Hello,

We sell toys online under our own brand and want to add a toy quadcopter with guards for its propellers, about 100,000 a year. It is a first aircraft for beginners, flown indoors and in calm gardens. It carries no camera and no load.

It should hover for six and a half minutes on a charge. On a fresh charge, full thrust should be at least 1.4 times its weight. Beginners hit things, so the guards should keep the blades off a wall at a slow walk, 1 m/s, and it should survive landings at 20 g on its feet. If a rotor is blocked, the motors must stop within half a second. The pilot has to see which end is the nose. Please keep it under 130 g.

It travels fully assembled in our carton, where its space is 340 x 340 mm and 120 mm high. Couriers drop parcels, so it must come through a 0.8 m drop of the packed carton. Most of our returns are toys with one broken piece. Whatever breaks on the outside should be replaceable at home with a small screwdriver, without opening the body. Two spare propellers go in the box.

It must work with two things that we already have. One is our 2.4 GHz remote, out to 25 m. The other is our USB charging lead, which gives 4.2 V and 0.5 A for a 3.7 V lithium cell and ends in a two-pole BT3.0 socket. Owners should be able to change the battery without tools.

The maker is a toy moulder with its own circuit-board line. Its large moulds only open and shut, with no side slides, and the toys are put together by hand at benches.

Kind regards

The designer's answer:

## What the flying and the falling ask

I plan on 105 g. The pieces' estimated masses add up to 117 g, so I check thrust and bumps at 117 g, a weight of 1.15 N.

- Hover: 1.15 / 4 = 0.29 N a rotor. Full throttle: 1.4 x 1.15 / 4 = 0.40 N.
- Landing at 20 g: 0.117 x 9.81 x 20 / 4 = 5.7 N a foot.
- Wall at 1 m/s: ½ x 0.117 x 1² = 58 mJ for the guards.

## Large slow rotors or small fast ones

Hover time decides this. For a given thrust, the ideal power falls as the propeller's diameter grows.

| Option | Result | Verdict |
|---|---|---|
| 60 mm propellers straight on the motors | 14 W x 134/60 x 5/6 (no gear loss) = 26 W; a 1.85 Wh cell is empty in 4.3 min | too short |
| 134 mm propellers straight on small motors | about 5 mN m needed at full throttle, 1 mN m available | cannot turn them |
| 134 mm propellers through one gear stage | 14 W; 1.85 / 14 = 7.9 min to empty | chosen |

The rotor axes stand 110 mm from the centre on four equal arms. Neighbouring axes are 156 mm apart, which leaves about 21 mm between blade tips. Two propellers turn each way, so their torques cancel. Like ones sit diagonally opposite, so that turning the nose does not tip the craft.

## One drive, built before it meets the body

Each motor is a brushed coreless can, 8 x 16 mm. An 11-tooth pinion drives a 66-tooth gear, module 0.3, at centres of 11.55 mm.

- Torque: 1 mN m x 6, less a sixth for losses, gives 5 mN m. I estimate 3 mN m for hover and 5 at full throttle, so full throttle has no margin.
- Tooth force: 5 N mm / 9.9 mm = 0.5 N, light enough for plastic gears.
- Bearings: two oiled bronze bushes, 11.2 mm apart between centres, with 0.04 mm running clearance.

The gears could run in seats moulded into the two shells. Their centre distance would then depend on how two large mouldings meet. I put motor and bushes in one nylon carrier instead. It drops over two posts in the lower shell, and the drive can be checked on the bench. Lift passes from the gear's hub to the lower bush, then through two ribs on the carrier to the upper shell.

## A body from moulds that only open and shut

The body is two ABS shells with 1.1 mm walls, meeting at the arms' mid-height. All vents, slots and screw wells open along the pull. Sixteen screws enter from below, so the upper shell shows only the guards' screws.

Each motor turns roughly half of its 3.5 W into heat. A slotted tower stands over the motor and a slotted turret round the rotor shaft.

## Keeping blades off walls

| Guard | For | Against |
|---|---|---|
| Full ring | covers the blades all round | about 300 mm more bow each: 300 x 1.9 x 3.9 mm of PP = 2 g, or 8 g in all, before extra spokes |
| Outer bow on three spokes | light; meets every flat wall first | blades stay open between the arms and above |

I drew the bow, but a finger can reach the blades beside it and over it, as they turn 8 mm higher. It must become the full ring, raised to the blades' height, with ribs above and below if a blade at full speed can cut. The upper ribs must unscrew, or they would lock the propeller in. The bow spans about 115° and stands 11 mm beyond the blade tips straight ahead. At 45°, where two guards share a wall, it stands 8 mm beyond. It is polypropylene, which bends a long way before it breaks. Its root is a flange held between the shells over about 140° of the pod, so the shells take the bending and one screw stops it sliding out.

## Feet under the body, not under the rotors

Legs under the pods would send each landing through the full length of an arm. These bolt on 32 mm from the centre and curve out to feet at 63 mm. In a landing the arms outboard of them then carry only their own mass and that of the drives and guards. Each leg is held by a peg on the shell, for side loads, and by one screw. A foot load of 5.7 N levers about the leg's outer edge and pulls the screw with 5.7 x 18.9 / 12.5 = 8.6 N.

## Battery, board and wires

The battery has to come out without tools. I use a 500 mAh pouch, 37.5 x 25 x 8 mm, in a belly bay behind a hinged door with a finger latch. Its BT3.0 plug fits the customer's lead. Four motors starting together can draw 18 A. The pack allows 25 A in bursts.

A tray parts the cell from the circuit board above. The board's screws also clamp the battery leads on a saddle in the tray, so a tug on the plug does not reach the solder. Motor and lamp leads run along each arm to their own plugs, and none crosses a moving joint. The aerial is a quarter wave, 300 / 2.4 / 4 = 31 mm. Hung through the belly, it could be broken off and only replaced by opening the body. So it is a solid wire that keeps its bend and runs over the board, 5 mm above it, inside the upper shell. So near the board's copper it may lose some range.

Red lamps mark the nose and green ones the tail. They sit under the arms, hidden from straight above, so the front guards are black and the rear ones white. Red guards would be lost beside the red propellers.

## Pieces and how they are made

At 100,000 a year every plastic piece earns its own mould.

| Piece | Material | Process | What that asks of the shape |
|---|---|---|---|
| Shells, door, tray | ABS | injection moulding | even walls, draft, openings along the pull |
| Propellers, spinners | ABS | injection moulding | a mould for each hand of propeller |
| Guards, legs | PP | injection moulding | curved parting on the guard; slides in the leg's small mould |
| Carrier, pinion | PA6 | injection moulding | both carrier seats along one pull |
| Main gear, collar | acetal | injection moulding | gates away from bearing faces |
| Lenses | tinted SAN | injection moulding | polished cavity |
| Rotor shaft | stainless steel 304 | cold heading, drilling, grinding | one small head, one flat |
| Flight board | FR4 | etched, placed, reflowed | parts for machine placing |
| Motors, bushes, cell, lamps, plugs, switch, foam, 32 screws | – | bought | stock sizes |

## Order of assembly, and of repair

1. Build the four drives: pinion on motor, gear on shaft, bushes and motor into the carrier, shaft up through the bushes, collar on top.
2. Fit lenses, lamps and door to the lower shell. Screw tray and board over the bay.
3. Drop in the drives, plug them in and lay the leads.
4. Close the upper shell and screw it from below.
5. Cement the spinners on the propellers. Add guards (the black pair at the nose), legs, propellers and their screws, then put the cell in from below through the open door.

A propeller, guard or leg comes off with one screw. Once the rings are full, a propeller must come off before its guard, and the guards before the upper shell. A drive is slow to reach: propellers, guard screws and legs come off first, because the legs stand under the inner shell screws. That makes 28 screws.

## Check against the brief

| Target | Verdict |
|---|---|
| 340 x 340 x 120 mm | Met: about 306 x 306 x 99 mm over guards and spinners |
| Under 130 g | Likely missed: estimates run from 105 to 117 g; full rings make it 125 g, and two more spokes in each, 8 x 60 x 3.9 x 3 mm of PP = 5 g, make it 130 g. What ribs and stiffening add must be saved elsewhere |
| 6.5 min hover | To be tested: needs 82% of the cell at 14 W, so it is close; at 130 g, 14 x (130/117)^1.5 = 16.4 W needs 96%, which leaves nothing for an ageing cell, so mass must come off or the cell and its bay must grow |
| Thrust 1.4 x weight | Likely missed with full rings: estimated 4 x 0.45 / 1.15 = 1.57 on a full cell, about 1.3 at 3.7 V; 1.41 on a full cell at 130 g, before the added spokes and ribs block any of the air. They will take it below 1.4 unless the craft gets lighter or its motors stronger |
| Wall at 1 m/s | Missed: I estimate 28 mJ before the wall reaches the blades, about 0.7 m/s. At 130 g the guard must take 65 mJ in the same gap, so it must be 65 / 28 = 2.3 times as stiff |
| Landing at 20 g | To be tested, legs and screws together; at 117 g a foot takes 5.7 N, at 130 g 6.4 N |
| Stop within 0.5 s | To be tested: the controller acts on 0.3 s of high motor current |
| Nose visible | To be tested: the lamps show from below and the black front guards from above, but a bow 1.9 mm wide is thin to read from far off; if it can't be read, the upper shell needs a broad dark mark at the nose |
| 0.8 m parcel drop | To be tested in the carton, with an insert, not drawn yet, that holds the craft by its body: stopped within the 21 mm of spare height, the fall gives at least 800 / 21 = 38 g, more than the feet are asked to take |
| Outside pieces replaceable | Missed in part: propellers, guards and legs come off with one screw each, but shells, lenses and battery door need the body opened. The door needs pins that spring out, and the lenses must screw on from outside and leave their lamps, now glued in, behind in the body |
| Two spare propellers | Met: one clockwise and one anticlockwise, as two of one hand would leave the other without a spare |
| Remote to 25 m | To be tested, with the aerial in its place over the board. The receiver must also speak your remote's radio protocol, which I still need from you |
| Charging lead, battery change | Met: BT3.0 plug, door without tools |

The guard is the main trade-off. A stiffer one would weigh more and shorten the hover. A thin obstacle can also reach the blades between the arms.

Four things are still to be worked out on the craft: the full ring's section, spokes and ribs within 130 g, the savings in mass or the larger cell and stronger motors that hover and thrust then need, the door's spring-out pins, and the lenses' screws with holders for the lamps. The model that follows doesn't have them, and no mould should be ordered from it before it does. Would you accept that a broken shell still means opening the body?

design.py (build123d, millimetres) builds the pieces and their assembly, and ends with product, the parts list, where each made piece names the folder of its shop programs. Its other words: bodies: what moves as one, the first standing still; joins: how the copies of a body hold; joints: a tree, each at 0 in the pose drawn; after: joints that move first; holds_by: the pair that keeps a setting, or hand, or load; stops: copies that meet at the end of a range; couples: gears, screws, belts and cables; cables: drawn only; order: each copy with the way it comes from, and how far; show: about six seconds of the product at work; beside: lies by the product; limbs: a latch, tab or flap that bends as part of its piece; yearly: how many are made in a year; spec: the ratings, loads, sizes and flows of such a product; drives: what moves each axis; balances: it walks, flies, swims or balances. Part 1 of 2:

FILE: design.py
"""Toy quadcopter with propeller guards: four geared coreless drives in a two-piece moulded shell."""

import math
from functools import cache
from itertools import accumulate

from build123d import *


# The aircraft's pieces are drawn for the arm on +x, with z = 0 in the seam between the shells.
# The nose lies between the arms on -x and -y. Bay, tray, door and board have x toward the tail.
SEAM = 67.5  # above the floor
ARM = 110  # centre to rotor axis
TAIL = 45  # direction of the tail
WALL = 1.1
DRAFT = 1
FIT = 0.1  # play of a located moulding, a side
LEAD_IN = 0.35

# Skin. Crown and keel: (radius, z). Plan: points of the rim, of the crown's edge and of the keel's edge, from waist to pod.
POD_R, POD_CROWN_R, POD_KEEL_R = 12, 8.4, 11.2
CROWN = [(2, 12), (31, 10.1), (55, 7.3), (80, 5.2), (92, 5.3), (104, 6), (130, 6.1)]
KEEL = [(2, -9), (26, -8.7), (45, -7.2), (62, -5.6), (80, -5), (97, -6.5), (108, -6.8), (130, -6.8)]
PLAN = [((19.5, 19.5), (9.5, 9.5), (13, 13)), ((26, 14.8), (17, 5.6), (21, 8.4)), ((36, 11.6), (31, 3.6), (34, 5.4)),
        ((50, 9.3), (48, 2.6), (49, 4.4)), ((66, 7.8), (65, 2.2), (66, 4)), ((82, 7.2), (82, 2.2), (82, 4)),
        ((91, 7.8), (91.5, 3.2), (91, 5.4)), ((98, 9.6), (98.5, 4.8), (98, 8.2)), ((104, 11.3), (104.5, 7.1), (104, 10.4))]
FLANK = [(0, 0), (0.06, 0.45), (0.45, 0.82), (1, 1)]  # Bezier section of a flank from rim to edge: (inward, upward)

# Gearing
MODULE, PINION_TEETH, GEAR_TEETH = 0.3, 11, 66
SHIFT, BACKLASH, PRESSURE_ANGLE = 0.3, 0.04, 20  # the pinion is shifted out and the gear in; backlash for each
CENTRES = MODULE * (PINION_TEETH + GEAR_TEETH) / 2
RATIO = GEAR_TEETH / PINION_TEETH
GEAR_Z, GEAR_FACE, GEAR_HUB_D, GEAR_HUB_H, GEAR_RIM_R, GEAR_WEB, GEAR_SPOKES = -5, 1.8, 4.4, 3.1, 8.5, 1, 6
GEAR_LEAD_IN = 0.3
GEAR_GATES, GEAR_GATE_R, GEAR_GATE_D = 3, 3, 0.8  # under the sunk web, away from the hub's thrust face
PINION_Z, PINION_L = -5.9, 3.7
PRESS, CRUSH, PINION_CRUSH = 0.09, 0.2, 0.1  # interference of the gear on its knurl, and over the lands of a ribbed bore
# Coreless motor of the stock size 816
MOTOR_D, MOTOR_L, MOTOR_Z, MOTOR_SHAFT_D, MOTOR_CAP_D, MOTOR_CAP_H = 8, 16, -1.9, 1, 6.5, 1
MOTOR_LEAD_D, LAMP_LEAD_D = 0.8, 0.6  # thin-walled AWG 26 and 30
MOTOR_X = ARM - CENTRES
# Rotor shaft and its oiled bushes
BUSH_BORE, BUSH_D, BUSH_L = 2, 4, 2.5
SHAFT_D, SHAFT_L, KNURL_D, KNURL_L, SHAFT_HEAD_D, SHAFT_HEAD_H = 1.96, 26.2, 2.1, 3, 3.4, 0.7
END_PLAY = 0.15  # at each bush
# A flat on the shaft's end turns the hub to the cross hole. The collar is pressed down to its shoulder: it keeps the shaft in and stops the hub
FLAT_X, RING_Z, RING_D, RING_H = 0.75, 12.1, 4.6, 1
HUB_Z = RING_Z + RING_H
BUSH_Z = (GEAR_Z + GEAR_HUB_H + END_PLAY, RING_Z - END_PLAY - BUSH_L)
# Carrier
CARRIER_Z, CARRIER_FLOOR, CARRIER_WALL, SEAT_TOP, WEB_TOP, TUBE_D, TUBE_TOP, LUG_H, LUG_W = -1.5, 0.8, 0.95, 7.5, 9.4, 5.8, 11.5, 1.2, 4.6
SEAT_D, FORK_Z = MOTOR_D + 2 * CARRIER_WALL, MOTOR_Z - CARRIER_FLOOR
FORK = [(96.2, 3), (96.2, 7.2), (98, 7.2), (100, 8.4), (102.8, 8.9), (102.8, 7.3), (101.6, 3)]  # either side, round a post of the lower shell
CHANNEL_ANGLE, CHANNEL_RIB = 150, 0.85  # the motor's leads run up the seat between two ribs, where the tower is roomiest

# Turret over the rotor shaft and tower over the motor: (radius, z) from the foot up
TURRET = [(5.7, 3), (5.3, 9.6), (4.1, 11.2)]
TOWER = [(6.9, 2), (6.6, 11), (6.15, 11.6), (6, 14.7), (4.7, 16.2)]
TOWER_X, BRIDGE_W = 98, 5
TURRET_SLOTS, TOWER_SLOTS, SLOT_W, SLOT_Z = (0, 65, -65), (65, 110, 157, -65, -110, -157), 1.1, 6.6
POD_VENTS, POD_VENT_R, POD_VENT_L, POD_VENT_W = (68, -68), 7.8, 4.6, 2.3
POD_SLITS, POD_SLIT_R, POD_SLIT_W, POD_SLIT_Z = (102, 124, -102, -124), 8.2, 1.3, 3
# Vents in the flanks: x at the foot, y of the upper end; the long ones lie in a sunk panel
VENTS, VENT_W, VENT_Z, VENT_LEAN = [(42, 7.1), (46.7, 6.6), (51.4, 6.2), (56.1, 5.9)], 1.9, 1.8, 0.6
NECK_VENTS, NECK_VENT_W, NECK_VENT_Z, NECK_VENT_LEAN = [(79.7, 4.6), (82.9, 4.2), (86.1, 3.9)], 1.4, 1.9, -0.5
PANEL, PANEL_Z, PANEL_DEPTH = [(36.5, 13), (43.5, 6), (61, 4.7), (58.5, 13)], 1.1, 0.2

# Thread-forming screws (d, length) and their bosses
SHELL_SCREW, POD_SCREW, LEG_SCREW, GUARD_SCREW, HUB_SCREW = (1.7, 6), (1.4, 8), (1.7, 5), (1.4, 6), (1, 6)
PILOT, CLEAR = 0.78, 0.2  # pilot hole as a share of d; play in a clearance hole
BOSS_D, WELL_D, WELL_Z = 3.6, 3.6, -2.6
ARM_SCREW_X, NECK_SCREW_X = 52.5, 88
POD_POST, POD_POST_D, POD_POST_TOP, POD_WELL_D, POD_WELL_Z = (99, 6.6), 3, -1, 2.9, -5  # two posts locate the carrier, and their screws shut the pod
CARRIER_LEDGE = (102.2, 7.7)  # bears the fork beyond the drive's centre of mass
LIP_RIBS = [(33, 12.3), (63, 8), (75, 7.3)]  # points of the rim where a rib of the lower shell enters the upper

# Propeller: z from the hub's foot. Blade rows: radius, trailing edge, z of nose, middle and tail, thickness
PROP_R, LEAD, ROOT_R, ROOT_TRAIL, TIP_TRAIL = 67, 4.5, 12, -12.5, -5
BLADE = [(0, -14.6, 10.6, 9, 3.6, 1.7), (12, -13.1, 10.6, 8.7, 3.8, 1.4), (30, -10.6, 10.3, 9.1, 5.6, 1.2),
         (50, -7.9, 9.8, 9.1, 6.8, 1), (69, -5.4, 9.2, 8.9, 7.5, 0.9)]
BLADE_EDGE, HUB_D, HUB_H, HUB_WAIST = 0.7, 5.5, 11.9, 10
CROSS_Z, CROSS_BOSS_D = 4.4, 3.4  # the cross screw lies above the tower, and ends in a boss on the hub's side
CROSS_SEAT, HUB_FLAT_TOP = 2.4, 8.3  # flats under the screw's head and in the bore
SPINNER_D, SPINNER_H, STEM_L = 7.8, 6.8, 3.2

# Guard, about the rotor axis. Its middle surface is a dish about the bow's centre: (radius, z)
BOW_X, BOW_R, BOW_W, BOW_H, BOW_LEAN = 9.5, 67.5, 1.9, 3.9, 0.25
SPOKE_ANGLE, SPOKE_ROOT, SPOKE_END, CORNER_R = 63, (4.2, 3.6), (3.6, 2.5), 7  # width and depth
COLLAR_W, COLLAR_H, COLLAR_ANGLE = 2.2, 3.8, 75
DISH = [(0, -1.9), (18, -1.9), (35, -0.5), (50, 2.7), (60, 6.6), (67.5, 10.3), (90, 20)]
MID_SPOKE = [(12.9, 11, 3.3), (15.2, 7, 3.4), (18, 4.9, 3.6), (23, 4.2, 3.6), (31, 4.2, 3.6), (41, 4.1, 3.4), (51, 4, 3.1), (59, 3.9, 2.8), (64, 4, 2.6),
             (68, 4.8, 2.4), (71.5, 7, 2.2), (74.3, 11.5, 1.7), (76.4, 18, 1.6)]  # x, width, depth
# Tongue and flange lie between the shells; the flange is the thinner, so the guard goes in one way up only
TONGUE_W, TONGUE_H, TONGUE_X, FLANGE_H, FLANGE_R, FLANGE_X = 8, 2.7, 4.8, 1.9, 10.2, 3.6
GUARD_SCREW_X, GUARD_SEAT_Z, GUARD_WELL = 7.5, GUARD_SCREW[1] - TONGUE_H, (5, 3.2)

# Leg rows: height over the floor, inner x, outer x, thickness
LEG = [(57.5, 26, 44.5, 7.6), (51, 32, 47.5, 7.4), (44, 39.5, 51, 7), (34, 48.3, 56, 6.6), (22, 54.6, 60.6, 6.2), (11, 58.4, 63.8, 5.8), (2, 60.4, 65.6, 5.6)]
FOOT_X, FOOT_D, FOOT_H, LEG_WEB, LEG_RIM = 63.4, 10.6, 4.4, 3, 1.4
LEG_SCREW_X, LEG_TOE, PEG_X, PEG_D, PEG_L, PAD_X, PAD_L, PAD_W = 32, 1.4, 40, 4, 4, 31, 28, 8
LEG_GATE_X = 35  # the pad is relieved over the stub of the leg's gate

# Lamps under the arms
LENS_X, LENS_L, LENS_W, LENS_Z, LENS_DEPTH, LENS_WALL, LAMP_D, LAMP_Z = 69, 22, 5.6, -3.2, 3.5, 0.9, 3, -0.2

# Battery bay, door, tray and cell
BELLY, BAY_NOSE, BAY_TAIL, BAY_W, COAMING_Z = -10, -23.6, 23.9, 32, -2.5
HINGE_X, HINGE_Z, HINGE_D, DOOR_T, DOOR_GAP, DOOR_SWING = -21, -8.2, 2.4, 1.3, 0.2, 110
KNUCKLE_W = 4  # the door is full round, and meets its stop, only so far in from each pin
LATCH_X, LATCH_W, LATCH_H, LATCH_T, LATCH_GAP, BARB, LEDGE, LATCH_TAB = 19.5, 12, 9.9, 1.3, 1.1, 0.6, 1, 1.2
LATCH_SWING = 8
CELL_L, CELL_W, CELL_H, CELL_Y, CELL_PLAY, CELL_END_PLAY = 37.5, 25, 8, -3.2, 0.3, 0.4  # pack 802535 with its protection board
CELL_BOARD = (2.5, 24, 7)  # taped to the pouch's nose end
ROOF_Z, TRAY_WALL = 0.2, 0.95
FOAM, FOAM_ROOM = (7, 4, 1.3), 0.9  # squeezed by a third, it stops the rattle and lets the pouch swell
# Flight board and what plugs into it
BOARD_L, BOARD_W, BOARD_T, BOARD_Z, BOARD_EAR, BOARD_TONGUE = 36, 44, 1, 1.6, (16.4, 32.2), (12, 3)  # ear: width and reach into an arm
POST_X, POST_Y, POST_D = 9.5, 18.5, 3.8
POSTS = [(x, y) for x in (-POST_X, POST_X) for y in (-POST_Y, POST_Y)]
SWITCH_Y, SWITCH_BODY, KNOB, KNOB_L, SWITCH_TRAVEL = 22.6, (8.6, 4.4, 4.7), 1.5, 4.2, 2
POWER_X, POWER_Y, POWER_SOCKET, POWER_GRIP_L, POWER_PITCH = -1, 13.35, (9, 4.8, 7.2), 6, 3  # BT3.0; it lies on its side on the door, beside the cell
POWER_Z = BELLY + DOOR_T + POWER_SOCKET[2] / 2
PLUG_SEAT_Z = POWER_Z + POWER_SOCKET[2] / 2 + FOAM_ROOM
FOAMS = [(-8, CELL_Y, ROOF_Z), (8, CELL_Y, ROOF_Z), (POWER_X, POWER_Y, PLUG_SEAT_Z)]
POWER_PINS, POWER_PIN_D, POWER_LEAD_D = [(-4.9, 15), (-4.9, 11.7)], 1.1, 1.2  # plus and minus in the board; thin-walled AWG 22
# The board's screws squeeze both leads onto a saddle of the tray, so no pull reaches the solder; the socket passes through the window behind it
TROUGH, SADDLE_X, SADDLE_L, LEAD_SQUEEZE, WINDOW = (-9, 11, 6.6), 7, 3, 0.2, (9.5, 18.5, 5)  # trough and window: from, to, width
SWITCH_PINS, SWITCH_PIN_D, SWITCH_LUGS, SWITCH_LUG_D = [(x, SWITCH_Y) for x in (-2, 0, 2)], 0.8, [(x, SWITCH_Y) for x in (-4.1, 4.1)], 1.3
AERIAL, AERIAL_D, AERIAL_L = (3.6, -20.3), 0.7, 31  # a quarter wave at 2.4 GHz
# Sockets on each ear: place of the lands, how far the body is set out from them, body, pitch
ARM_SOCKET_AT, ARM_SOCKET_SET, ARM_SOCKET, ARM_PITCH, ARM_PLUG = (27.2, 2.7), 0.37, (7.6, 7.95, 2), 2, (7, 5.6, 1.4)  # Molex Pico-Lock 2.0, two poles
LAMP_SOCKET_AT, LAMP_SOCKET_SET, LAMP_SOCKET, LAMP_PITCH = (28.3, -5.1), 0.27, (4.5, 4.2, 1.55), 1.2  # Molex Pico-EZmate, two poles
ARM_PLUG_OUT = 1.5  # what the fingers hold
PLUG_GRIP = 0.03

ON = (Align.CENTER, Align.CENTER, Align.MIN)
UNDER = (Align.CENTER, Align.CENTER, Align.MAX)
BAY = Rot(0, 0, TAIL)


def polar(r, angle):
    return r * math.cos(math.radians(angle)), r * math.sin(math.radians(angle))


def level(z):
    return Plane.XY.offset(z)


def pin(d, root, tip, draft=DRAFT):
    """A boss or core pin on z, d across at its root and narrowing toward its tip."""
    way, length = math.copysign(1, tip - root), abs(tip - root)
    return Solid.make_cone(d / 2, d / 2 - length * math.tan(math.radians(draft)), length, Plane((0, 0, root), z_dir=(0, 0, way)))


def pilot(screw, mouth, floor):
    """The cored hole for a thread-forming screw."""
    return pin(PILOT * screw[0] + 0.05, mouth, floor, 0.6)


def rib(length, width, root, tip, draft=0.5):
    """A drafted block on z, length along x at its root."""
    lean = 2 * abs(tip - root) * math.tan(math.radians(draft))
    return Solid.make_loft([Wire.make_rect(length, width, level(root)), Wire.make_rect(length - lean, width - lean, level(tip))], ruled=True)


def turned(points):
    """The outline (radius, z) revolved about z."""
    with BuildPart() as part:
        with BuildSketch(Plane.XZ):
            Polygon(*points, align=None)
        revolve(axis=Axis.Z)
    return part.part


def plate(points, root, tip, draft=DRAFT):
    """A drafted slab on z with that outline at its root."""
    with BuildPart() as slab:
        with BuildSketch(level(root)):
            Polygon(*points, align=None)
        extrude(amount=abs(tip - root), dir=(0, 0, tip - root), taper=draft)
    return slab.part


@cache
def meridian(rows):
    return Edge.make_spline([Vector(r, 0, z) for r, z in rows])


def height(rows, r):
    """The z of a dome or dish at radius r."""
    return meridian(tuple(rows)).closest_points(Edge.make_line((r, 0, -50), (r, 0, 50)))[0].Z


def oval(centre, across, up, fullness):
    """A closed section between an ellipse (2) and a rectangle, on two half axes."""
    full = lambda v: math.copysign(abs(v) ** (2 / fullness), round(v, 9)) * (abs(v) > 1e-9)
    points = [centre + up * full(c) + across * full(s) for c, s in (polar(1, a) for a in (0, 25, 65, 90, 115, 155, 180, 205, 245, 270, 295, 335))]
    return Wire([Edge.make_spline(points, periodic=True, parameters=list(range(13)))])


# ---------------------------------------------------------------- skin

def flank(side, inset):
    """The hull's side round one arm, from waist to waist; side 1 is above the seam."""
    dome = CROWN if side > 0 else KEEL
    round_pod = [[(ARM + x, y) for x, y in (polar(r, a) for r in (POD_R, POD_CROWN_R, POD_KEEL_R))] for a in (90, 60, 30, 0)]
    half = [(Vector(*rim), Vector(*edges[side < 0], height(dome, math.hypot(*edges[side < 0])))) for rim, *edges in PLAN + round_pod]
    half = [[Vector(p.Y, p.X, p.Z) for p in pair] for pair in half[3:0:-1]] + half  # it runs on into the next arm, so the waist is smooth
    stations = [[Vector(p.X, -p.Y, p.Z) for p in pair] for pair in half] + half[-2::-1]
    run = [0, *accumulate((a + b - c - d).length / 2 for (a, b), (c, d) in zip(stations, stations[1:]))]

    def contour(t):
        inward, upward = (sum(math.comb(3, k) * t ** k * (1 - t) ** (3 - k) * p[i] for k, p in enumerate(FLANK)) for i in (0, 1))
        return [Vector(p.X + inward * (q.X - p.X), p.Y + inward * (q.Y - p.Y), upward * q.Z) for p, q in stations]

    rings = []
    for t in (-0.25, 0, 0.25, 0.5, 0.75, 1, 1.25):
        points = contour(t)
        along = [(b - a) / (b - a).length ** 2 + (c - b) / (c - b).length ** 2 for a, b, c in zip(points, points[1:], points[2:])]
        points = [p - u.cross(q - p).normalized() * side * inset for p, q, u in zip(points[1:], contour(t + 0.01)[1:], along)]
        rings.append(Wire([Edge.make_spline(points, parameters=run[1:-1])]))
    return Shell.make_loft(rings).face()


@cache
def skin(side, inset=0):
    """A quarter of the hull, above or below the seam: a shallow dome trimmed by the flank. With inset: what lies so far inside it."""
    dome, past = CROWN if side > 0 else KEEL, -0.5 * side * bool(inset)
    with BuildPart() as blank:
        with BuildSketch(Plane.XZ.rotated((0, 0, -45))):
            with BuildLine():
                top = Spline([(r, z - side * inset) for r, z in dome], tangents=[(1, 0), (1, 0)])
                Polyline(top @ 1, (dome[-1][0], past), (0, past), (0, (top @ 0).Y), top @ 0)
            make_face()
        revolve(axis=Axis.Z, revolution_arc=90)
    return min(blank.solid().split(flank(side, inset), keep=Keep.ALL), key=lambda s: s.volume)


def four_arms(quarter):
    """A whole shell from its quarter on +x, mirrored from arm to arm."""
    pair = [quarter, quarter.mirror(Plane.XZ.rotated((0, 0, 45)))]
    faces = [f for q in pair + [p.rotate(Axis.Z, 180) for p in pair] for f in q.faces()]
    on_cut = lambda f: f.geom_type == GeomType.PLANE and all(abs(abs(v.X) - abs(v.Y)) < 1e-3 for v in [*f.vertices(), f.center()]) and abs(f.normal_at().Z) < 1e-6
    return Solid(Shell([f for f in faces if not on_cut(f)]))


def cap(rows, inset):
    """A turret or tower with a rounded shoulder, or the room so far inside it."""
    foot, top = rows[0][1] - 2 * inset, rows[-1][1] - inset
    side = [(rows[0][0] - inset, foot), *((r - inset, z - inset / 2) for r, z in rows[1:-1])]
    with BuildPart() as part:
        with BuildSketch(Plane.XZ):
            with BuildLine():
                wall = Polyline((0, top), (0, foot), *side)
                shoulder = RadiusArc(side[-1], (rows[-1][0] - inset / 2, top), -2.2 + inset)
                Line(shoulder @ 1, wall @ 0)
            make_face()
        revolve(axis=Axis.Z)
    return part.part


@cache
def upper_body(inset=0):
    """A quarter of the upper skin with its turret and tower."""
    with BuildPart() as body:
        with Locations((ARM, 0)):
            add(cap(TURRET, inset), rotation=(0, 0, 180))
        with Locations((TOWER_X, 0)):
            add(cap(TOWER, inset))
        with Locations(((ARM + TOWER_X) / 2, 0)):
            add(rib(5, BRIDGE_W - 2 * inset, 3.5 - 2 * inset, WEB_TOP + WALL - inset, 2))
        add(skin(1, inset))
    return body.part


@cache
def upper_openings():
    """Vents, slots and the guard screw's well of one arm, all open upward."""
    with BuildPart() as cuts:
        for rows, width, foot, lean in ((VENTS, VENT_W, VENT_Z, VENT_LEAN), (NECK_VENTS, NECK_VENT_W, NECK_VENT_Z, NECK_VENT_LEAN)):
            with BuildSketch(level(foot)):
                for x, y in rows:
                    low, high = x - 1.5 * lean, x + 2.5 * lean
                    Polygon((low - width / 2, y + 4), (high - width / 2, y), (high + width / 2, y), (low + width / 2, y + 4), align=None)
                mirror(about=Plane.XZ)
            extrude(amount=10, taper=-DRAFT)
        with BuildSketch(level(2.5)):
            with Locations([Pos(ARM, 0) * Rot(0, 0, a) * Pos(POD_VENT_R, 0) for a in POD_VENTS]):
                SlotOverall(POD_VENT_L, POD_VENT_W, rotation=90)
        extrude(amount=5, taper=-DRAFT)
        with Locations([Pos(ARM, 0) * Rot(0, 0, a) * Pos(POD_SLIT_R + 3, 0) for a in POD_SLITS]):
            add(rib(6, POD_SLIT_W, POD_SLIT_Z, 7.5, -DRAFT))
        for x, angles, inner in ((ARM, TURRET_SLOTS, 3.9), (TOWER_X, TOWER_SLOTS, 3.9)):
            with Locations([Pos(x, 0) * Rot(0, 0, a) * Pos(inner + 1.7, 0) for a in angles]):
                add(rib(3.4, SLOT_W, SLOT_Z, 17, -0.6))
        with BuildSketch(level(GUARD_SEAT_Z)):
            with Locations((ARM + GUARD_SCREW_X, 0)):
                SlotOverall(*GUARD_WELL, rotation=90)
        extrude(amount=SLOT_Z - FIT - GUARD_SEAT_Z, taper=-DRAFT)
    return cuts.part


@cache
def upper_quarter():
    post_x, post_y = POD_POST
    with BuildPart() as bosses:
        with Locations(POD_POST):
            add(pin(POD_POST_D, POD_POST_TOP, TOWER[2][1], -0.6))
        with Locations((post_x, post_y + 2.5)):
            add(rib(0.9, 3, 0, 6, -0.6))
        mirror(about=Plane.XZ)
        for x, foot in ((ARM_SCREW_X, CARRIER_Z), (NECK_SCREW_X, CARRIER_Z + LUG_H)):
            with Locations((x, 0)):
                add(pin(BOSS_D, foot, 10, -DRAFT))
        with BuildSketch(level(GUARD_SEAT_Z - WALL)):
            with Locations((ARM + GUARD_SCREW_X, 0)):
                SlotOverall(*(size + 1.8 for size in GUARD_WELL), rotation=90)
        extrude(amount=5, taper=-DRAFT)
        with Locations((ARM + GUARD_SCREW_X, 0)):
            add([pin(BOSS_D, 0, GUARD_SEAT_Z, -DRAFT), Pos(1.4, 0) * rib(7.4, 0.9, 0, GUARD_SEAT_Z, -DRAFT)])
        add(upper_body(WALL / 2) + Box(2 * ARM, 2 * POD_R, 5, align=UNDER, mode=Mode.PRIVATE), mode=Mode.INTERSECT)
    with BuildPart() as holes:
        with BuildSketch(level(PANEL_Z)):
            Polygon(*PANEL, align=None)
            mirror(about=Plane.XZ)
        extrude(amount=10, taper=-DRAFT)
        add(skin(1, PANEL_DEPTH), mode=Mode.SUBTRACT)
        for x in (ARM_SCREW_X, NECK_SCREW_X):
            with Locations((x, 0)):
                add(pilot(SHELL_SCREW, CARRIER_Z, height(CROWN, x) - WALL))
        with Locations(POD_POST, (post_x, -post_y)):
            add(pilot(POD_SCREW, POD_POST_TOP, POD_WELL_Z + POD_SCREW[1] + 0.6))
        roof, tube = TURRET[-1][1] - WALL, TUBE_D / 2
        with Locations((ARM, 0)):
            add(turned([(0, roof - FIT), (tube + LEAD_IN + FIT, roof - FIT), (tube, roof + LEAD_IN), (tube, roof + 2), (0, roof + 2)]))
        with Locations((ARM + GUARD_SCREW_X, 0)):
            Cylinder((GUARD_SCREW[0] + CLEAR) / 2, 2 * GUARD_SEAT_Z + 1)
    with BuildPart() as shell:
        add(upper_body())
        add(upper_body(WALL), mode=Mode.SUBTRACT)
        add(bosses.part)
        add(holes.part, mode=Mode.SUBTRACT)
        add(upper_openings(), mode=Mode.SUBTRACT)
    return shell.solid()


def make_upper_shell():
    with BuildPart() as shell:
        add(four_arms(upper_quarter()))
    return shell.part


@cache
def lower_body(inset=0):
    """A quarter of the lower skin with the pad for its leg."""
    with BuildPart() as body:
        with BuildSketch(level(BELLY + inset)):
            with Locations((PAD_X, 0)):
                SlotOverall(PAD_L - 2 * inset, PAD_W - 2 * inset)
        extrude(amount=5, taper=-3)
        add(skin(-1, inset))
    return body.part


@cache
def lower_openings():
    """Screw wells, lens window and gear grille of one arm, all open downward."""
    with BuildPart() as cuts:
        with Locations((ARM_SCREW_X, 0), (NECK_SCREW_X, 0)):
            add(pin(WELL_D, WELL_Z, -8, -DRAFT))
        with Locations(POD_POST, (POD_POST[0], -POD_POST[1])):
            add(pin(POD_WELL_D, POD_WELL_Z, -8, -DRAFT))
        with BuildSketch(level(LENS_Z + 0.5)):
            with Locations((LENS_X, 0)):
                SlotOverall(LENS_L + 2 * FIT, LENS_W + 2 * FIT)
        extrude(amount=-5, taper=-DRAFT)
        with BuildSketch(level(GEAR_Z + 0.3)):
            with Locations((ARM, 0)):
                Circle(8.6)
                Circle(4, mode=Mode.SUBTRACT)
                with PolarLocations(6, 5, 180):
                    Rectangle(8, 2.2, mode=Mode.SUBTRACT)
                Circle(SHAFT_HEAD_D / 2 + 0.7)
            with Locations((MOTOR_X, 0)):
                Circle(4.3, mode=Mode.SUBTRACT)
                Circle(2.7)
        extrude(amount=-3)
    return cuts.part


def guard_notch():
    """Takes the guard's flange and, deeper, its tongue."""
    flange = Pos(ARM + FLANGE_X - FIT + POD_R / 2, 0) * rib(POD_R, 2 * POD_R + 2, -FLANGE_H - FIT, 1, -DRAFT)
    return flange + Pos(ARM + POD_R - 1, 0) * rib(4, TONGUE_W + 2 * FIT, -TONGUE_H - FIT, 0, -DRAFT)


def lip_rib():
    """A rib on the wall of the lower shell (y = 0 is the rim), whose tip enters the upper shell."""
    edge = -WALL - 1.5 * FIT
    outline = [(0, -7), (0, 0), (edge, 0), (edge - 0.5, 1.3), (edge - 1.4, 1.3), (edge - 1.6, -7)]
    return Solid.make_loft([Wire.make_polygon([(side * (0.5 - z / 100), y, z) for y, z in outline]) for side in (-1, 1)], ruled=True)


@cache
def lower_quarter():
    """Everything inside and under it."""
    post = BAY * Pos(POST_X, -POST_Y)
    post_x, post_y = POD_POST
    with BuildPart() as fittings:
        with Locations([(x, y) for x, y in LIP_RIBS]):
            add(lip_rib())
        with Locations(POD_POST):
            add([pin(POD_WELL_D + 1.8, POD_WELL_Z + WALL, -8, -DRAFT), pin(POD_POST_D, POD_POST_TOP - LEAD_IN, POD_WELL_Z, -DRAFT),
                 pin(POD_POST_D, POD_POST_TOP - LEAD_IN, POD_POST_TOP, 40)])
        with Locations((post_x, post_y + 2.5), Pos(*CARRIER_LEDGE) * Pos(0, 1.5)):
            add(rib(1, 3, FORK_Z, -8, -0.6))
        mirror(about=Plane.XZ)
        for x, top in ((ARM_SCREW_X, 0), (NECK_SCREW_X, CARRIER_Z)):
            with Locations((x, 0)):
                add(pin(WELL_D + 2, top, -9, -DRAFT))
        with BuildSketch(level(LENS_Z)):
            with Locations((LENS_X, 0)):
                SlotOverall(LENS_L + 2.2, LENS_W + 2.2)
        extrude(amount=-4, taper=-DRAFT)
        with Locations((LEG_SCREW_X, 0)):
            add(pin(BOSS_D, BELLY + 4.5, BELLY, -DRAFT))
        with Locations(post):
            add(pin(POST_D, ROOF_Z, BELLY, -0.5))
        add(lower_body(WALL / 2) + Box(2 * ARM, 2 * ARM, 3, align=ON, mode=Mode.PRIVATE), mode=Mode.INTERSECT)
    with BuildPart() as holes:
        with Locations((ARM_SCREW_X, 0), (NECK_SCREW_X, 0)):
            Cylinder((SHELL_SCREW[0] + CLEAR) / 2, 6)
        with Locations(POD_POST, (post_x, -post_y)):
            add(pin(POD_SCREW[0] + CLEAR, POD_WELL_Z - FIT, 0, -0.6))
        with Locations((ARM_SCREW_X, 0)):
            add(pin(BOSS_D + 2 * FIT, CARRIER_Z, 1, -3))
        with Locations((LEG_SCREW_X, 0, BELLY)):
            Cylinder(PILOT * LEG_SCREW[0] / 2, 10)
        with Locations((LEG_GATE_X, 0)):
            add(rib(2.6, 3.6, BELLY - 0.2, BELLY + 0.2, 5))
        with Locations((PEG_X, 0)):
            add(pin(PEG_D - 1.9, BELLY + 2, BELLY - PEG_L + 1))
        with Locations(post):
            add(pilot(SHELL_SCREW, ROOF_Z, -5.5))
        add([guard_notch(), lower_openings()])
    with BuildPart() as shell:
        add(lower_body())
        add(lower_body(WALL), mode=Mode.SUBTRACT)
        add([fittings.part, Pos(PEG_X, 0) * pin(PEG_D, BELLY, BELLY - PEG_L)])
        add(holes.part, mode=Mode.SUBTRACT)
    return shell.solid()


BAY_L, BAY_X = BAY_TAIL + LEDGE - BAY_NOSE, (BAY_NOSE + BAY_TAIL + LEDGE) / 2


@cache
def bay_openings():
    """The battery bay with the latch's ledge, the cradles for the door's pins and the notch for the switch."""
    with BuildPart() as bay:
        with Locations((BAY_X - LEDGE / 2, 0)):
            add(rib(BAY_L - LEDGE, BAY_W, BELLY, BELLY + 2, -0.6))
        with Locations((BAY_X, 0)):
            add(rib(BAY_L + 0.1, BAY_W + 0.1, BELLY + WALL, -0.2, -0.6))
        with Locations((HINGE_X, 0)):
            add(rib(HINGE_D + 2 * FIT, BAY_W + 3.2, HINGE_Z - HINGE_D / 2 - FIT, -0.2, -DRAFT))
        with Locations((BAY_NOSE, 0)):
            add(rib(0.6, BAY_W - 2 * KNUCKLE_W, BELLY, -0.2, -0.6))
        with Locations((0, SWITCH_Y + KNOB_L + 0.5)):
            add(rib(KNOB + SWITCH_TRAVEL + 0.6, 4, -KNOB - 0.4, 1, -DRAFT))
    return BAY * bay.part


def make_lower_shell():
    """The bay's frame is drafted outward below the skin and inward above it."""
    with BuildSketch() as outline:
        with Locations(BAY * Pos(BAY_X, 0)):
            RectangleRounded(BAY_L + 2 * WALL + 0.1, BAY_W + 2 * WALL + 0.1, 1.2)
    with BuildPart() as box:
        extrude(Pos(0, 0, BELLY) * outline.sketch, COAMING_Z - BELLY, taper=-0.6)
        add(four_arms(lower_body(WALL / 2)), mode=Mode.SUBTRACT)
    with BuildPart() as coaming:
        extrude(Pos(0, 0, COAMING_Z) * outline.sketch, BELLY - COAMING_Z, taper=-0.6)
        add(four_arms(lower_body(WALL / 4)), mode=Mode.INTERSECT)
    with BuildPart() as shell:
        add(four_arms(lower_quarter()))
        add(box.part)
        add(coaming.part)
        add(bay_openings(), mode=Mode.SUBTRACT)
    return shell.part


# ---------------------------------------------------------------- propeller, guard, leg

def blade_section(r, trail, nose, middle, tail, thick):
    """A cambered section at radius r of the blade on +y, which moves toward -x."""
    lead = LEAD + 0.6
    upper, lower = ([Vector(-lead, r, nose + s * BLADE_EDGE / 2), Vector(-(lead + trail) / 2, r, middle + s * thick / 2), Vector(-trail, r, tail + s * BLADE_EDGE / 2)] for s in (1, -1))
    return Wire([Edge.make_three_point_arc(*upper), Edge.make_line(upper[2], lower[2]), Edge.make_three_point_arc(*lower[::-1]), Edge.make_line(lower[0], upper[0])])


def hub_cross_hole():
    """Pilot for the cross screw, which bites in both walls."""
    return Pos(0, 0, CROSS_Z) * Rot(0, 90, 0) * Solid.make_cylinder(PILOT * HUB_SCREW[0] / 2, 2 * HUB_D, level(-HUB_D))


def hub_boss():
    """Stands out of the hub's side, round the cross screw's point."""
    with BuildPart() as boss:
        with BuildSketch(Plane.YZ):
            with Locations((0, CROSS_Z)):
                Circle(CROSS_BOSS_D / 2)
        extrude(amount=CROSS_SEAT - HUB_SCREW[1], taper=2)
        fillet(boss.faces().sort_by(Axis.X)[0].edges(), 0.6)
    return boss.part


def keyed_bore(d, flat, length):
    """A bore from z = 0 up for the shaft's flat, with a lead-in."""
    r = d / 2
    with BuildPart() as bore:
        add(turned([(0, 0), (r + LEAD_IN, 0), (r, LEAD_IN), (r, length), (0, length)]))
        with BuildSketch(Plane.XZ):
            Polygon((flat, length), (flat, LEAD_IN + r - flat), (r + LEAD_IN + FIT, -FIT), (d, -FIT), (d, length), align=None)
        extrude(amount=d, both=True, mode=Mode.SUBTRACT)
    return bore.part


@cache
def make_propeller_ccw():
    with BuildPart() as blade:
        add(Solid.make_loft([blade_section(*row) for row in BLADE]))
        with BuildSketch() as plan:
            Polygon((1.6, 1), (-ROOT_TRAIL, ROOT_R), (-TIP_TRAIL, PROP_R), (-LEAD, PROP_R), (-LEAD, 4.6), (-1.4, 1), align=None)
            fillet(plan.vertices().filter_by_position(Axis.Y, 4, PROP_R), 2.2)
        extrude(amount=HUB_H, mode=Mode.INTERSECT)
    with BuildPart() as propeller:
        add(pin(HUB_D, HUB_WAIST, 0, 0.7))
        add(pin(HUB_D, HUB_WAIST, HUB_H, 2))
        with PolarLocations(0, 2):
            add(blade.part)
        add(hub_boss())
        with Locations((CROSS_SEAT + 1, 0)):
            add(rib(2, HUB_D, CROSS_Z + 1.4, 0, -0.5), mode=Mode.SUBTRACT)
        with Locations((0, 0, HUB_FLAT_TOP)):
            Cylinder(BUSH_BORE / 2, HUB_H, align=ON, mode=Mode.SUBTRACT)
        add([keyed_bore(BUSH_BORE, FLAT_X + FIT / 2, HUB_FLAT_TOP), hub_cross_hole()], mode=Mode.SUBTRACT)
    return propeller.part


def make_propeller_cw():
    with BuildPart() as propeller:
        add(make_propeller_ccw())
        mirror(about=Plane.XZ, mode=Mode.REPLACE)
    return propeller.part


def make_spinner():
    """A hollow ogive; its stem is cemented into the hub's bore."""
    r, stem = SPINNER_D / 2, (BUSH_BORE - FIT) / 2
    with BuildPart() as spinner:
        with BuildSketch(Plane.XZ):
            with BuildLine():
                Bezier((r, 0), (r - 0.15, 3.2), (2.2, SPINNER_H), (0, SPINNER_H))
                Polyline((0, SPINNER_H), (0, -STEM_L), (stem - 0.3, -STEM_L), (stem, -STEM_L + 0.4), (stem, 0), (stem + 0.25, 0), (stem + 0.35, 3.2),
                         (r - 1.6, 3.2), (r - 1, 1.4), (r - 0.95, 0), (r, 0))
            make_face()
        revolve(axis=Axis.Z)
    return spinner.part


def on_dish(x, y):
    return Vector(x, y, height(DISH, math.hypot(x - BOW_X, y)))


def guard_root(outer):
    """Flange and tongue, out to that radius, with a lead-in on the edges that enter first."""
    with BuildPart() as flange:
        add(turned([(FLANGE_R, -FLANGE_H), (outer, -FLANGE_H), (outer, 0), (FLANGE_R + LEAD_IN, 0), (FLANGE_R, -LEAD_IN)]))
        split(bisect_by=Plane.YZ.offset(FLANGE_X))
    with BuildPart() as root:
        with BuildSketch():
            Polygon((TONGUE_X, 0), (TONGUE_X, TONGUE_W / 2 - 1.5), (TONGUE_X + 2, TONGUE_W / 2), (outer - 0.2, TONGUE_W / 2), (outer - 0.2, 0), align=None)
            mirror(about=Plane.YZ.rotated((0, 0, 90)))
        extrude(amount=TONGUE_H, dir=(0, 0, -1))
        chamfer(root.edges().filter_by(Axis.Y).group_by(Axis.X)[0], LEAD_IN)
        add(flange.part)
    return root.part


def make_guard():
    inner = POD_R + 1.5 * FIT
    with BuildLine() as plan:  # side spoke, corner and half the bow
        way, square = Vector(*polar(1, SPOKE_ANGLE)), Vector(*polar(1, SPOKE_ANGLE - 90))
        off = square * CORNER_R - Vector(BOW_X, 0)
        reach = -off.dot(way) + math.sqrt(off.dot(way) ** 2 - off.length ** 2 + (BOW_R - CORNER_R) ** 2)
        joint = Vector(BOW_X, 0) + (off + way * reach).normalized() * BOW_R
        spoke = Line(way * (inner + 1), way * reach)
        corner = TangentArc(spoke @ 1, joint, tangent=way)
        bow = TangentArc(joint, (BOW_X + BOW_R, 0), tangent=corner % 1)
    stations = [(spoke, t, 0, flare) for t, flare in ((0, 2.4), (0.05, 0.9), (0.12, 0.2), (0.22, 0), (0.36, 0), (0.52, 0), (0.68, 0), (0.8, 0), (0.89, 0), (0.95, 0))]
    stations += [(corner, t, t, 0) for t in (0, 0.2, 0.4, 0.6, 0.8)] + [(bow, t, 1, 0) for t in (0, 0.04, 0.1, 0.19, 0.32, 0.48, 0.65, 0.82, 1)]
    sections = []
    for hand, rows in ((1, stations), (-1, stations[-2::-1])):
        for edge, t, band, flare in rows:
            at, ahead = edge @ t, edge % t
            outward = Vector(-ahead.Y, hand * ahead.X)
            taper = t ** 2 if edge is spoke else 1
            wide, high = (root + (end - root) * taper + (hoop - end) * band for root, end, hoop in zip(SPOKE_ROOT, SPOKE_END, (BOW_W, BOW_H)))
            sections.append(oval(on_dish(at.X, hand * at.Y), outward * (wide + flare) / 2, (Vector(0, 0, 1) + outward * BOW_LEAN * band) * (high - flare / 8) / 2, 3))
    with BuildPart() as guard:
        with BuildSketch():
            SlotArc(Edge.make_circle(inner + COLLAR_W / 2, start_angle=-COLLAR_ANGLE, end_angle=COLLAR_ANGLE), COLLAR_W)
        extrude(amount=COLLAR_H, dir=(0, 0, -1))
        fillet(guard.faces().filter_by(Plane.XY).edges(), 0.5)
        add(guard_root(inner + 0.8))
        add(Solid.make_loft(sections))
        add(Solid.make_loft([oval(on_dish(x, 0), Vector(0, w / 2), Vector(0, 0, h / 2), 3) for x, w, h in MID_SPOKE]))
        with Locations((GUARD_SCREW_X, 0)):
            Cylinder(PILOT * GUARD_SCREW[0] / 2, 3 * COLLAR_H, mode=Mode.SUBTRACT)
    return guard.part


def leg_socket():
    """Takes the shell's peg."""
    return Pos(PEG_X, 0) * pin(PEG_D + 2 * FIT, LEG[0][0], LEG[0][0] - PEG_L - 2)


def leg_screw_hole():
    seat = LEG[0][0] - LEG_TOE
    clear = (LEG_SCREW[0] + CLEAR) / 2
    return Pos(LEG_SCREW_X, 0) * turned([(0, LEG[0][0]), (clear, LEG[0][0]), (clear, seat), (WELL_D / 2, seat), (WELL_D / 2 + 0.2, seat - 10), (0, seat - 10)])


def leg_groove():
    """Cores out the knee from below."""
    return Pos(PEG_X + 0.4, 0) * rib(7.6, 3.2, LEG[0][0] - PEG_L - 3.5, 30, -DRAFT)


def make_leg():
    """Drawn with z = 0 on the floor."""
    def panel(y, margin):
        rows = [(47, 44, 49.2, 0), (41, 45.5, 52.6, 0), *LEG[3:6], (5, 59.8, 65, 0)]
        inner, outer = ([Vector(row[i] + way * margin, y, row[0]) for row in rows] for i, way in ((1, 1), (2, -1)))
        for line in (inner, outer):
            line[0], line[-1] = line[0] - Vector(0, 0, margin - LEG_RIM), line[-1] + Vector(0, 0, margin - LEG_RIM)
        return Wire([Edge.make_spline(inner), Edge.make_line(inner[-1], outer[-1]), Edge.make_spline(outer[::-1]), Edge.make_line(outer[0], inner[0])])

    with BuildPart() as leg:
        add(Solid.make_loft([oval(Vector((x0 + x1) / 2, 0, z), Vector((x1 - x0) / 2, 0), Vector(0, t / 2), 3) for z, x0, x1, t in LEG]))
        add([Solid.make_loft([panel(side * LEG_WEB / 2, LEG_RIM + 0.2), panel(side * 4.5, LEG_RIM - 0.2)], ruled=True) for side in (1, -1)], mode=Mode.SUBTRACT)
        with BuildSketch(Plane.XZ.shift_origin((FOOT_X, 0, 0))):
            with BuildLine():
                rim = Spline((1.2, 0), (FOOT_D / 2 - 1.4, 0.5), (FOOT_D / 2, FOOT_H / 2), (FOOT_D / 2 - 1.4, FOOT_H - 0.6), (1.2, FOOT_H), tangents=[(1, 0.06), (-1, 0.06)])
                Polyline(rim @ 1, (0, FOOT_H), (0, 0), rim @ 0)
            make_face()
        revolve(axis=Axis((FOOT_X, 0, 0), (0, 0, 1)))
        add([leg_socket(), leg_screw_hole(), leg_groove()], mode=Mode.SUBTRACT)
    return leg.part


# ---------------------------------------------------------------- drive, all of it

def gear_outline(teeth, shift):
    """Involute teeth, the first on +x."""
    pitch_r, alpha = MODULE * teeth / 2, math.radians(PRESSURE_ANGLE)
    base, root, tip = pitch_r * math.cos(alpha), pitch_r + MODULE * (shift - 1.4), pitch_r + MODULE * (shift + 0.95)
    involute = lambda a: math.tan(a) - a
    half = (MODULE * (math.pi / 2 + 2 * shift * math.tan(alpha)) - BACKLASH) / (2 * pitch_r) + involute(alpha)
    point = lambda r, side, k: Vector(*polar(r, 360 * k / teeth + side * math.degrees(half - involute(math.acos(min(base / r, 1))))))
    start, edges = max(base, root), []
    for k in range(teeth):
        for side in (-1, 1):
            edges.append(Edge.make_three_point_arc(*(point(r, side, k) for r in (start, (start + tip) / 2, tip))))
            if root < base:
                edges.append(Edge.make_line(point(root, side, k), point(base, side, k)))
        edges += [Edge.make_line(point(tip, -1, k), point(tip, 1, k)), Edge.make_line(point(root, 1, k), point(root, -1, k + 1))]
    return Face(Wire(edges))


def ribbed_bore(d, floor, mouth, crush=CRUSH, datum=0):
    """A drafted bore with four flat lands, which a round part of that size crushes; they lead in at the mouth.
    With datum 1 or -1 the land on +x or -x lies at size, and the other three press the part against it."""
    across, lead_in, relief = d - crush, mouth - math.copysign(0.5, mouth - floor), datum * crush / 2
    along = across + abs(relief)
    with BuildPart() as bore:
        add(pin(d + FIT, floor, mouth, -0.6))
        with Locations((relief / 2, 0)):
            add(rib(along, across, lead_in, floor, 0) + rib(along, across, lead_in, mouth, -28), mode=Mode.INTERSECT)
    return bore.part


def make_pinion():
    with BuildPart() as pinion:
        extrude(gear_outline(PINION_TEETH, SHIFT), PINION_L, dir=(0, 0, 1))
        add(ribbed_bore(MOTOR_SHAFT_D, 0, PINION_L, PINION_CRUSH), mode=Mode.SUBTRACT)
    return pinion.part


def make_main_gear():
    bore, hub, sunk = (KNURL_D - PRESS) / 2, GEAR_HUB_D / 2, (GEAR_FACE - GEAR_WEB) / 2
    with BuildPart() as gear:
        extrude(gear_outline(GEAR_TEETH, -SHIFT), GEAR_FACE, dir=(0, 0, 1))
        for floor, face in ((sunk, 0), (GEAR_FACE - sunk, GEAR_FACE)):
            add(turned([(hub, floor), (GEAR_RIM_R - 0.1, floor), (GEAR_RIM_R, face), (hub - 0.05, face)]), mode=Mode.SUBTRACT)
        add(pin(GEAR_HUB_D - 0.1, GEAR_FACE, GEAR_HUB_H, 2))
        with BuildSketch() as windows:
            Circle(GEAR_RIM_R - 0.7)
            Circle(hub + 1.1, mode=Mode.SUBTRACT)
            with PolarLocations(GEAR_RIM_R / 2, GEAR_SPOKES):
                Rectangle(GEAR_RIM_R, 1.6, mode=Mode.SUBTRACT)
            fillet(windows.vertices(), 0.5)
        extrude(amount=GEAR_FACE, mode=Mode.SUBTRACT)
        with PolarLocations(GEAR_GATE_R, GEAR_GATES):  # the gates' stubs end level with the rim
            add(pin(GEAR_GATE_D, sunk, 0, 2))
        add(turned([(0, 0), (bore + GEAR_LEAD_IN, 0), (bore, GEAR_LEAD_IN), (bore, GEAR_HUB_H), (0, GEAR_HUB_H)]), mode=Mode.SUBTRACT)
    return gear.part


FLAT_Z, CROSS_HOLE_Z, CROSS_HOLE_D = RING_Z - GEAR_Z, HUB_Z + CROSS_Z - GEAR_Z, HUB_SCREW[0] + 0.05


def make_rotor_shaft():
    """Headed, knurled under the gear, and ground where it runs and on its flat; z = 0 is the head's bearing face."""
    r, knurl, head = SHAFT_D / 2, KNURL_D / 2, SHAFT_HEAD_D / 2
    with BuildPart() as shaft:
        add(turned([(0, -SHAFT_HEAD_H), (head - 0.2, -SHAFT_HEAD_H), (head, 0.2 - SHAFT_HEAD_H), (head, 0), (knurl, 0), (knurl, KNURL_L - 0.2),
                    (r, KNURL_L), (r, SHAFT_L - LEAD_IN), (r - LEAD_IN, SHAFT_L), (0, SHAFT_L)]))
        with Locations((FLAT_X, 0, FLAT_Z)):
            Box(SHAFT_D, SHAFT_D, SHAFT_L, align=(Align.MIN, Align.CENTER, Align.MIN), mode=Mode.SUBTRACT)
        with Locations((0, 0, CROSS_HOLE_Z)):
            Cylinder(CROSS_HOLE_D / 2, 2 * SHAFT_D, rotation=(0, 90, 0), mode=Mode.SUBTRACT)
    return shaft.part


def make_shaft_collar():
    with BuildPart() as collar:
        add(pin(RING_D, 0, RING_H, 2))
        with BuildSketch():
            Circle((SHAFT_D - PRESS) / 2)
            split(bisect_by=Plane.YZ.offset(FLAT_X - PRESS / 2), keep=Keep.BOTTOM)
        extrude(amount=RING_H, mode=Mode.SUBTRACT)
    return collar.part


def carrier_bores():
    """Motor seat and bush seats: (above, below) the parting of their core pins.
    The lands on the web's side set the gears' centres, so they lie at size and the seats give way from the web."""
    shoulder, way = BUSH_Z[0] + BUSH_L, BUSH_BORE + 0.9
    upper = pin(way, shoulder, BUSH_Z[1], -0.8) + ribbed_bore(BUSH_D, BUSH_Z[1], TUBE_TOP, datum=-1)
    return [Pos(-CENTRES, 0) * ribbed_bore(MOTOR_D, MOTOR_Z, SEAT_TOP, datum=1), upper], [ribbed_bore(BUSH_D, shoulder, CARRIER_Z, datum=-1)]


def make_carrier():
    """Holds the motor and both bushes at the gears' centre distance; the origin is on the rotor axis."""
    lug = NECK_SCREW_X - ARM
    with BuildPart() as forks:
        add(plate([(x - ARM, y) for x, y in FORK], CARRIER_Z, FORK_Z))
        with BuildSketch(level(CARRIER_Z)):
            with Locations((POD_POST[0] - ARM, POD_POST[1] + 2)):
                SlotCenterToCenter(4, POD_POST_D + 2 * FIT, rotation=90)
        extrude(amount=FORK_Z - CARRIER_Z, taper=-2, mode=Mode.SUBTRACT)
        mirror(about=Plane.XZ)
    with BuildPart() as carrier:
        add(pin(TUBE_D, CARRIER_Z, TUBE_TOP, 0.6))
        chamfer(carrier.edges().sort_by(Axis.Z)[-1], LEAD_IN)
        with Locations((-CENTRES, 0)):
            add([pin(SEAT_D, CARRIER_Z, SEAT_TOP, 0.6), pin(SEAT_D, CARRIER_Z, FORK_Z)])
        add(forks.part)
        beside = MOTOR_LEAD_D - FIT + CHANNEL_RIB / 2  # the pair is a push fit between the ribs
        with Locations([Pos(-CENTRES, 0) * Rot(0, 0, CHANNEL_ANGLE) * Pos(SEAT_D / 2 + 0.1, y) for y in (-beside, beside)]):
            add(rib(1.2, CHANNEL_RIB, CARRIER_Z, SEAT_TOP, 0.6))
        with Locations((-4.5, 0)):  # web, and the ribs that pass the lift to the turret
            add(rib(5.4, 1, CARRIER_Z, WEB_TOP, 0.6))
        add(rib(1, 7.5, CARRIER_Z, TURRET[-1][1] - WALL, 0.6))
        with BuildSketch(level(CARRIER_Z)):
            with Locations(((lug - CENTRES) / 2, 0)):
                SlotCenterToCenter(-CENTRES - lug, LUG_W)
        extrude(amount=LUG_H, taper=DRAFT)
        with Locations((lug + 4.3, 0)):
            add(rib(4, 0.9, CARRIER_Z, CARRIER_Z + 3, 0.6))
        add([bore for half in carrier_bores() for bore in half], mode=Mode.SUBTRACT)
        with Locations((lug, 0)):
            Cylinder((SHELL_SCREW[0] + CLEAR) / 2, 10, mode=Mode.SUBTRACT)
        with Locations((-CENTRES, 0, MOTOR_Z)):
            Cylinder(2.5, 2 * CARRIER_FLOOR, align=UNDER, mode=Mode.SUBTRACT)
    return carrier.part


def make_bush():
    r, bore = BUSH_D / 2, BUSH_BORE / 2
    return turned([(bore + 0.1, 0), (r - 0.15, 0), (r, 0.15), (r, BUSH_L - 0.15), (r - 0.15, BUSH_L), (bore + 0.1, BUSH_L), (bore, BUSH_L - 0.1), (bore, 0.1)])


def make_motor_can():
    """Shaft down from the face at z = 0; the brush cap is on top."""
    r, brush, bore, can = MOTOR_D / 2, MOTOR_CAP_D / 2, MOTOR_SHAFT_D / 2 + 0.02, MOTOR_L - MOTOR_CAP_H
    return turned([(bore, 0), (r - 0.3, 0), (r, 0.3), (r, can - 0.3), (r - 0.3, can), (brush, can), (brush, MOTOR_L - 0.5), (brush - 0.5, MOTOR_L), (0, MOTOR_L), (0, can), (bore, can)])


def make_motor_shaft():
    with BuildPart() as shaft:
        with Locations((0, 0, PINION_Z - MOTOR_Z)):
            Cylinder(MOTOR_SHAFT_D / 2, MOTOR_L - MOTOR_CAP_H - FIT + MOTOR_Z - PINION_Z, align=ON)
        chamfer(shaft.edges().sort_by(Axis.Z)[0], 0.1)
    return shaft.part


# ---------------------------------------------------------------- lamps, bay and electrics, all of it

def make_lens():
    """A hollow boat with a flange; the lamp is glued into its collar."""
    foot = LENS_Z - LENS_DEPTH
    with BuildPart() as lens:
        with BuildSketch(level(LENS_Z)):
            SlotOverall(LENS_L, LENS_W)
        extrude(amount=-LENS_DEPTH, taper=2)
        fillet(lens.faces().sort_by(Axis.Z)[0].edges(), 1.6)
        with BuildSketch(level(LENS_Z)):
            SlotOverall(LENS_L + 2, LENS_W + 2)
        extrude(amount=LENS_WALL, taper=DRAFT)
        with BuildSketch(level(foot + LENS_WALL + 0.1)):
            SlotOverall(LENS_L - 2 * LENS_WALL - 0.5, LENS_W - 2 * LENS_WALL - 0.5)
        extrude(amount=LENS_DEPTH, taper=-3, mode=Mode.SUBTRACT)
        add(pin(LAMP_D + 2.1, foot + LENS_WALL, LAMP_Z - 1))
        with Locations((0, 0, foot + LENS_WALL + 0.1)):
            Cylinder(LAMP_D / 2 + FIT, 6, align=ON, mode=Mode.SUBTRACT)
    return lens.part

def make_lamp():
    """LED 3, flange on z = 0."""
    with BuildPart() as lamp:
        Cylinder(1.9, 1, align=ON)
        Cylinder(LAMP_D / 2, 3.66, align=ON)
        with Locations((0, 0, 3.66)):
            Sphere(LAMP_D / 2)
        with Locations((-1.25, 0), (1.25, 0)):
            Box(0.5, 0.5, 4, align=UNDER)
    return lamp.part


LATCH_OUT = LATCH_X + 2 * LATCH_T + LATCH_GAP
LATCH_BEND = BELLY + LATCH_H - LATCH_T - LATCH_GAP / 2


def u_latch():
    """A U-spring with a ramped barb and a finger tab; its legs and sides lean for draft."""
    inner, outer, catch, lean = LATCH_X + LATCH_T, LATCH_OUT - LATCH_T, BELLY + WALL + FIT, 0.1
    with BuildPart() as latch:
        with BuildSketch(Plane.XZ):
            with BuildLine():
                Polyline((inner, LATCH_BEND), (inner - lean, BELLY), (LATCH_X - lean, BELLY), (LATCH_X, LATCH_BEND))
                TangentArc((LATCH_X, LATCH_BEND), (LATCH_OUT, LATCH_BEND), tangent=(0, 1))
                Polyline((LATCH_OUT, LATCH_BEND), (LATCH_OUT + lean, catch + 3.4), (BAY_TAIL + BARB, catch + 0.4), (BAY_TAIL + BARB, catch), (LATCH_OUT + 2 * lean, catch),
                         (LATCH_OUT + lean, BELLY - LATCH_TAB), (outer + lean, BELLY - LATCH_TAB), (outer, LATCH_BEND))
                TangentArc((outer, LATCH_BEND), (inner, LATCH_BEND), tangent=(0, 1))
            make_face()
        extrude(amount=LATCH_W, both=True)
        with Locations((LATCH_X, 0)):
            add(rib(12, LATCH_W, catch, 0, DRAFT) + rib(12, LATCH_W, catch, BELLY - 2, DRAFT), mode=Mode.INTERSECT)
    return latch.part


def make_battery_door():
    knuckle, top, half = HINGE_Z - BELLY, BELLY + DOOR_T, BAY_W / 2 - DOOR_GAP
    with BuildPart() as door:
        with BuildSketch(Plane.XZ):
            with BuildLine():
                RadiusArc((HINGE_X, BELLY), (HINGE_X - knuckle, HINGE_Z), knuckle)
                Polyline((HINGE_X - knuckle, HINGE_Z), (HINGE_X + 1.4, HINGE_Z), (HINGE_X + knuckle, top), (BAY_TAIL - DOOR_GAP, top), (BAY_TAIL - DOOR_GAP, BELLY), (HINGE_X, BELLY))
            make_face()
        extrude(amount=half, both=True)
        with BuildSketch(Plane.XZ.offset(-half), Plane.XZ.offset(half - KNUCKLE_W)):
            with BuildLine():
                arch = ThreePointArc((HINGE_X - knuckle, HINGE_Z), (HINGE_X, HINGE_Z + knuckle), (HINGE_X + knuckle, HINGE_Z))
                Polyline(arch @ 1, (HINGE_X + knuckle, top), (HINGE_X, top), arch @ 0)
            make_face()
        extrude(amount=KNUCKLE_W, dir=(0, -1, 0))
        with Locations((LATCH_X + LATCH_T / 2 + 2, 0, BELLY)):
            Box(4, LATCH_W + 2.4, 2 * DOOR_T, align=ON, mode=Mode.SUBTRACT)
        with Locations((HINGE_X, 0, HINGE_Z)):
            Cylinder(HINGE_D / 2, BAY_W + 2.8, rotation=(90, 0, 0))
        add(u_latch())
    return door.part


def trough(inset=0):
    """A dent in the tray, with the board's leads in it and the connector's foam under it, or the room so far inside it."""
    start, end, width = TROUGH
    return Pos((start + end) / 2, POWER_Y) * rib(end - start - 2 * inset, width - 2 * inset, ROOF_Z + TRAY_WALL, PLUG_SEAT_Z + inset, DRAFT)


def cell_stop(width, tip):
    """A rib with its face on x = 0, toward -x, and a ramp at its tip that leads the cell in."""
    rows = ((ROOF_Z, 0, 1.5, width), (tip + 2, 0.07, 1.43, width - 0.14), (tip, 0.8, 1.41, width - 0.18))
    return Solid.make_loft([Wire.make_rect(back - face, wide, Plane(((face + back) / 2, 0, z))) for z, face, back, wide in rows], ruled=True)


def make_battery_tray():
    """The floor between cell and board. Its tabs shut the door's pins in, and its ribs stop cell, connector and door."""
    side, top = (BAY_W + TRAY_WALL) / 2 + 0.2, ROOF_Z + TRAY_WALL
    end, door = CELL_L / 2 + CELL_END_PLAY, BELLY + DOOR_T
    thick = TRAY_WALL + 0.15
    with BuildPart() as tray:
        with BuildSketch(level(ROOF_Z)):
            with Locations(((BAY_NOSE + BAY_TAIL) / 2, 0)):
                RectangleRounded(BAY_TAIL - BAY_NOSE, 2 * side + thick + 0.2, 0.5)
            with Locations(POSTS):
                Circle(POST_D / 2 + 0.4)
        extrude(amount=TRAY_WALL)
        with Locations(POSTS):
            add(pin(POST_D + 0.6, top, BOARD_Z))
        for y in (-side, side):
            with Locations((HINGE_X, y)):
                add(rib(HINGE_D + FIT, thick, ROOF_Z, HINGE_Z + HINGE_D / 2 + FIT, 0.55))
            with Locations((0, y), (BAY_TAIL - 6.5, y)):
                add(rib(7, thick, ROOF_Z, COAMING_Z + FIT, 0.55))
        with Locations((-end - thick / 2, -1)):  # the cell's leads pass under it
            add(rib(thick, BAY_W - 8, ROOF_Z, -2.6, 0.55))
        with Locations(Pos(-end, -BAY_W / 2 + 2) * Rot(0, 0, 180)):
            add(cell_stop(3, -5.8))
        with Locations((end, -BAY_W / 2 + 4.5), (end, LATCH_W / 2 + 3.2)):
            add(cell_stop(3.2, door))
        with Locations((2, CELL_Y + CELL_W / 2 + CELL_PLAY + thick / 2)):  # keeps the pouch from socket and plug
            add(rib(CELL_L - 8, thick, ROOF_Z, door, 0.55))
        reach, back = (POWER_SOCKET[0] + thick) / 2 + CELL_PLAY, POWER_Z + POWER_SOCKET[2] / 2
        with Locations((POWER_X + reach, POWER_Y), (POWER_X - reach - POWER_GRIP_L, POWER_Y)):
            add(rib(thick, 3, ROOF_Z, back - 1, 0.55))
        add(trough())
        add(trough(TRAY_WALL), mode=Mode.SUBTRACT)
        with Locations((SADDLE_X, POWER_Y)):
            add(rib(SADDLE_L, TROUGH[2] - TRAY_WALL, ROOF_Z, BOARD_Z - POWER_LEAD_D + LEAD_SQUEEZE, 20))
        with Locations(((WINDOW[0] + WINDOW[1]) / 2, POWER_Y)):
            Box(WINDOW[1] - WINDOW[0], WINDOW[2], 2 * BOARD_Z, mode=Mode.SUBTRACT)
        with Locations(POSTS):
            Cylinder((SHELL_SCREW[0] + CLEAR) / 2, 4, mode=Mode.SUBTRACT)
    return tray.part


def make_cell():
    with BuildPart() as cell:
        with Locations((CELL_BOARD[0] / 2, 0)):
            Box(CELL_L - CELL_BOARD[0], CELL_W, CELL_H, align=ON)
        with Locations(((CELL_BOARD[0] - CELL_L) / 2, 0, CELL_H / 2)):
            Box(*CELL_BOARD)
        fillet(cell.edges().filter_by(Axis.X), 2)
    return cell.part


def make_foam_pad():
    """Drawn at its free thickness, hanging from z = 0."""
    with BuildPart() as pad:
        Box(*FOAM, align=UNDER)
    return pad.part
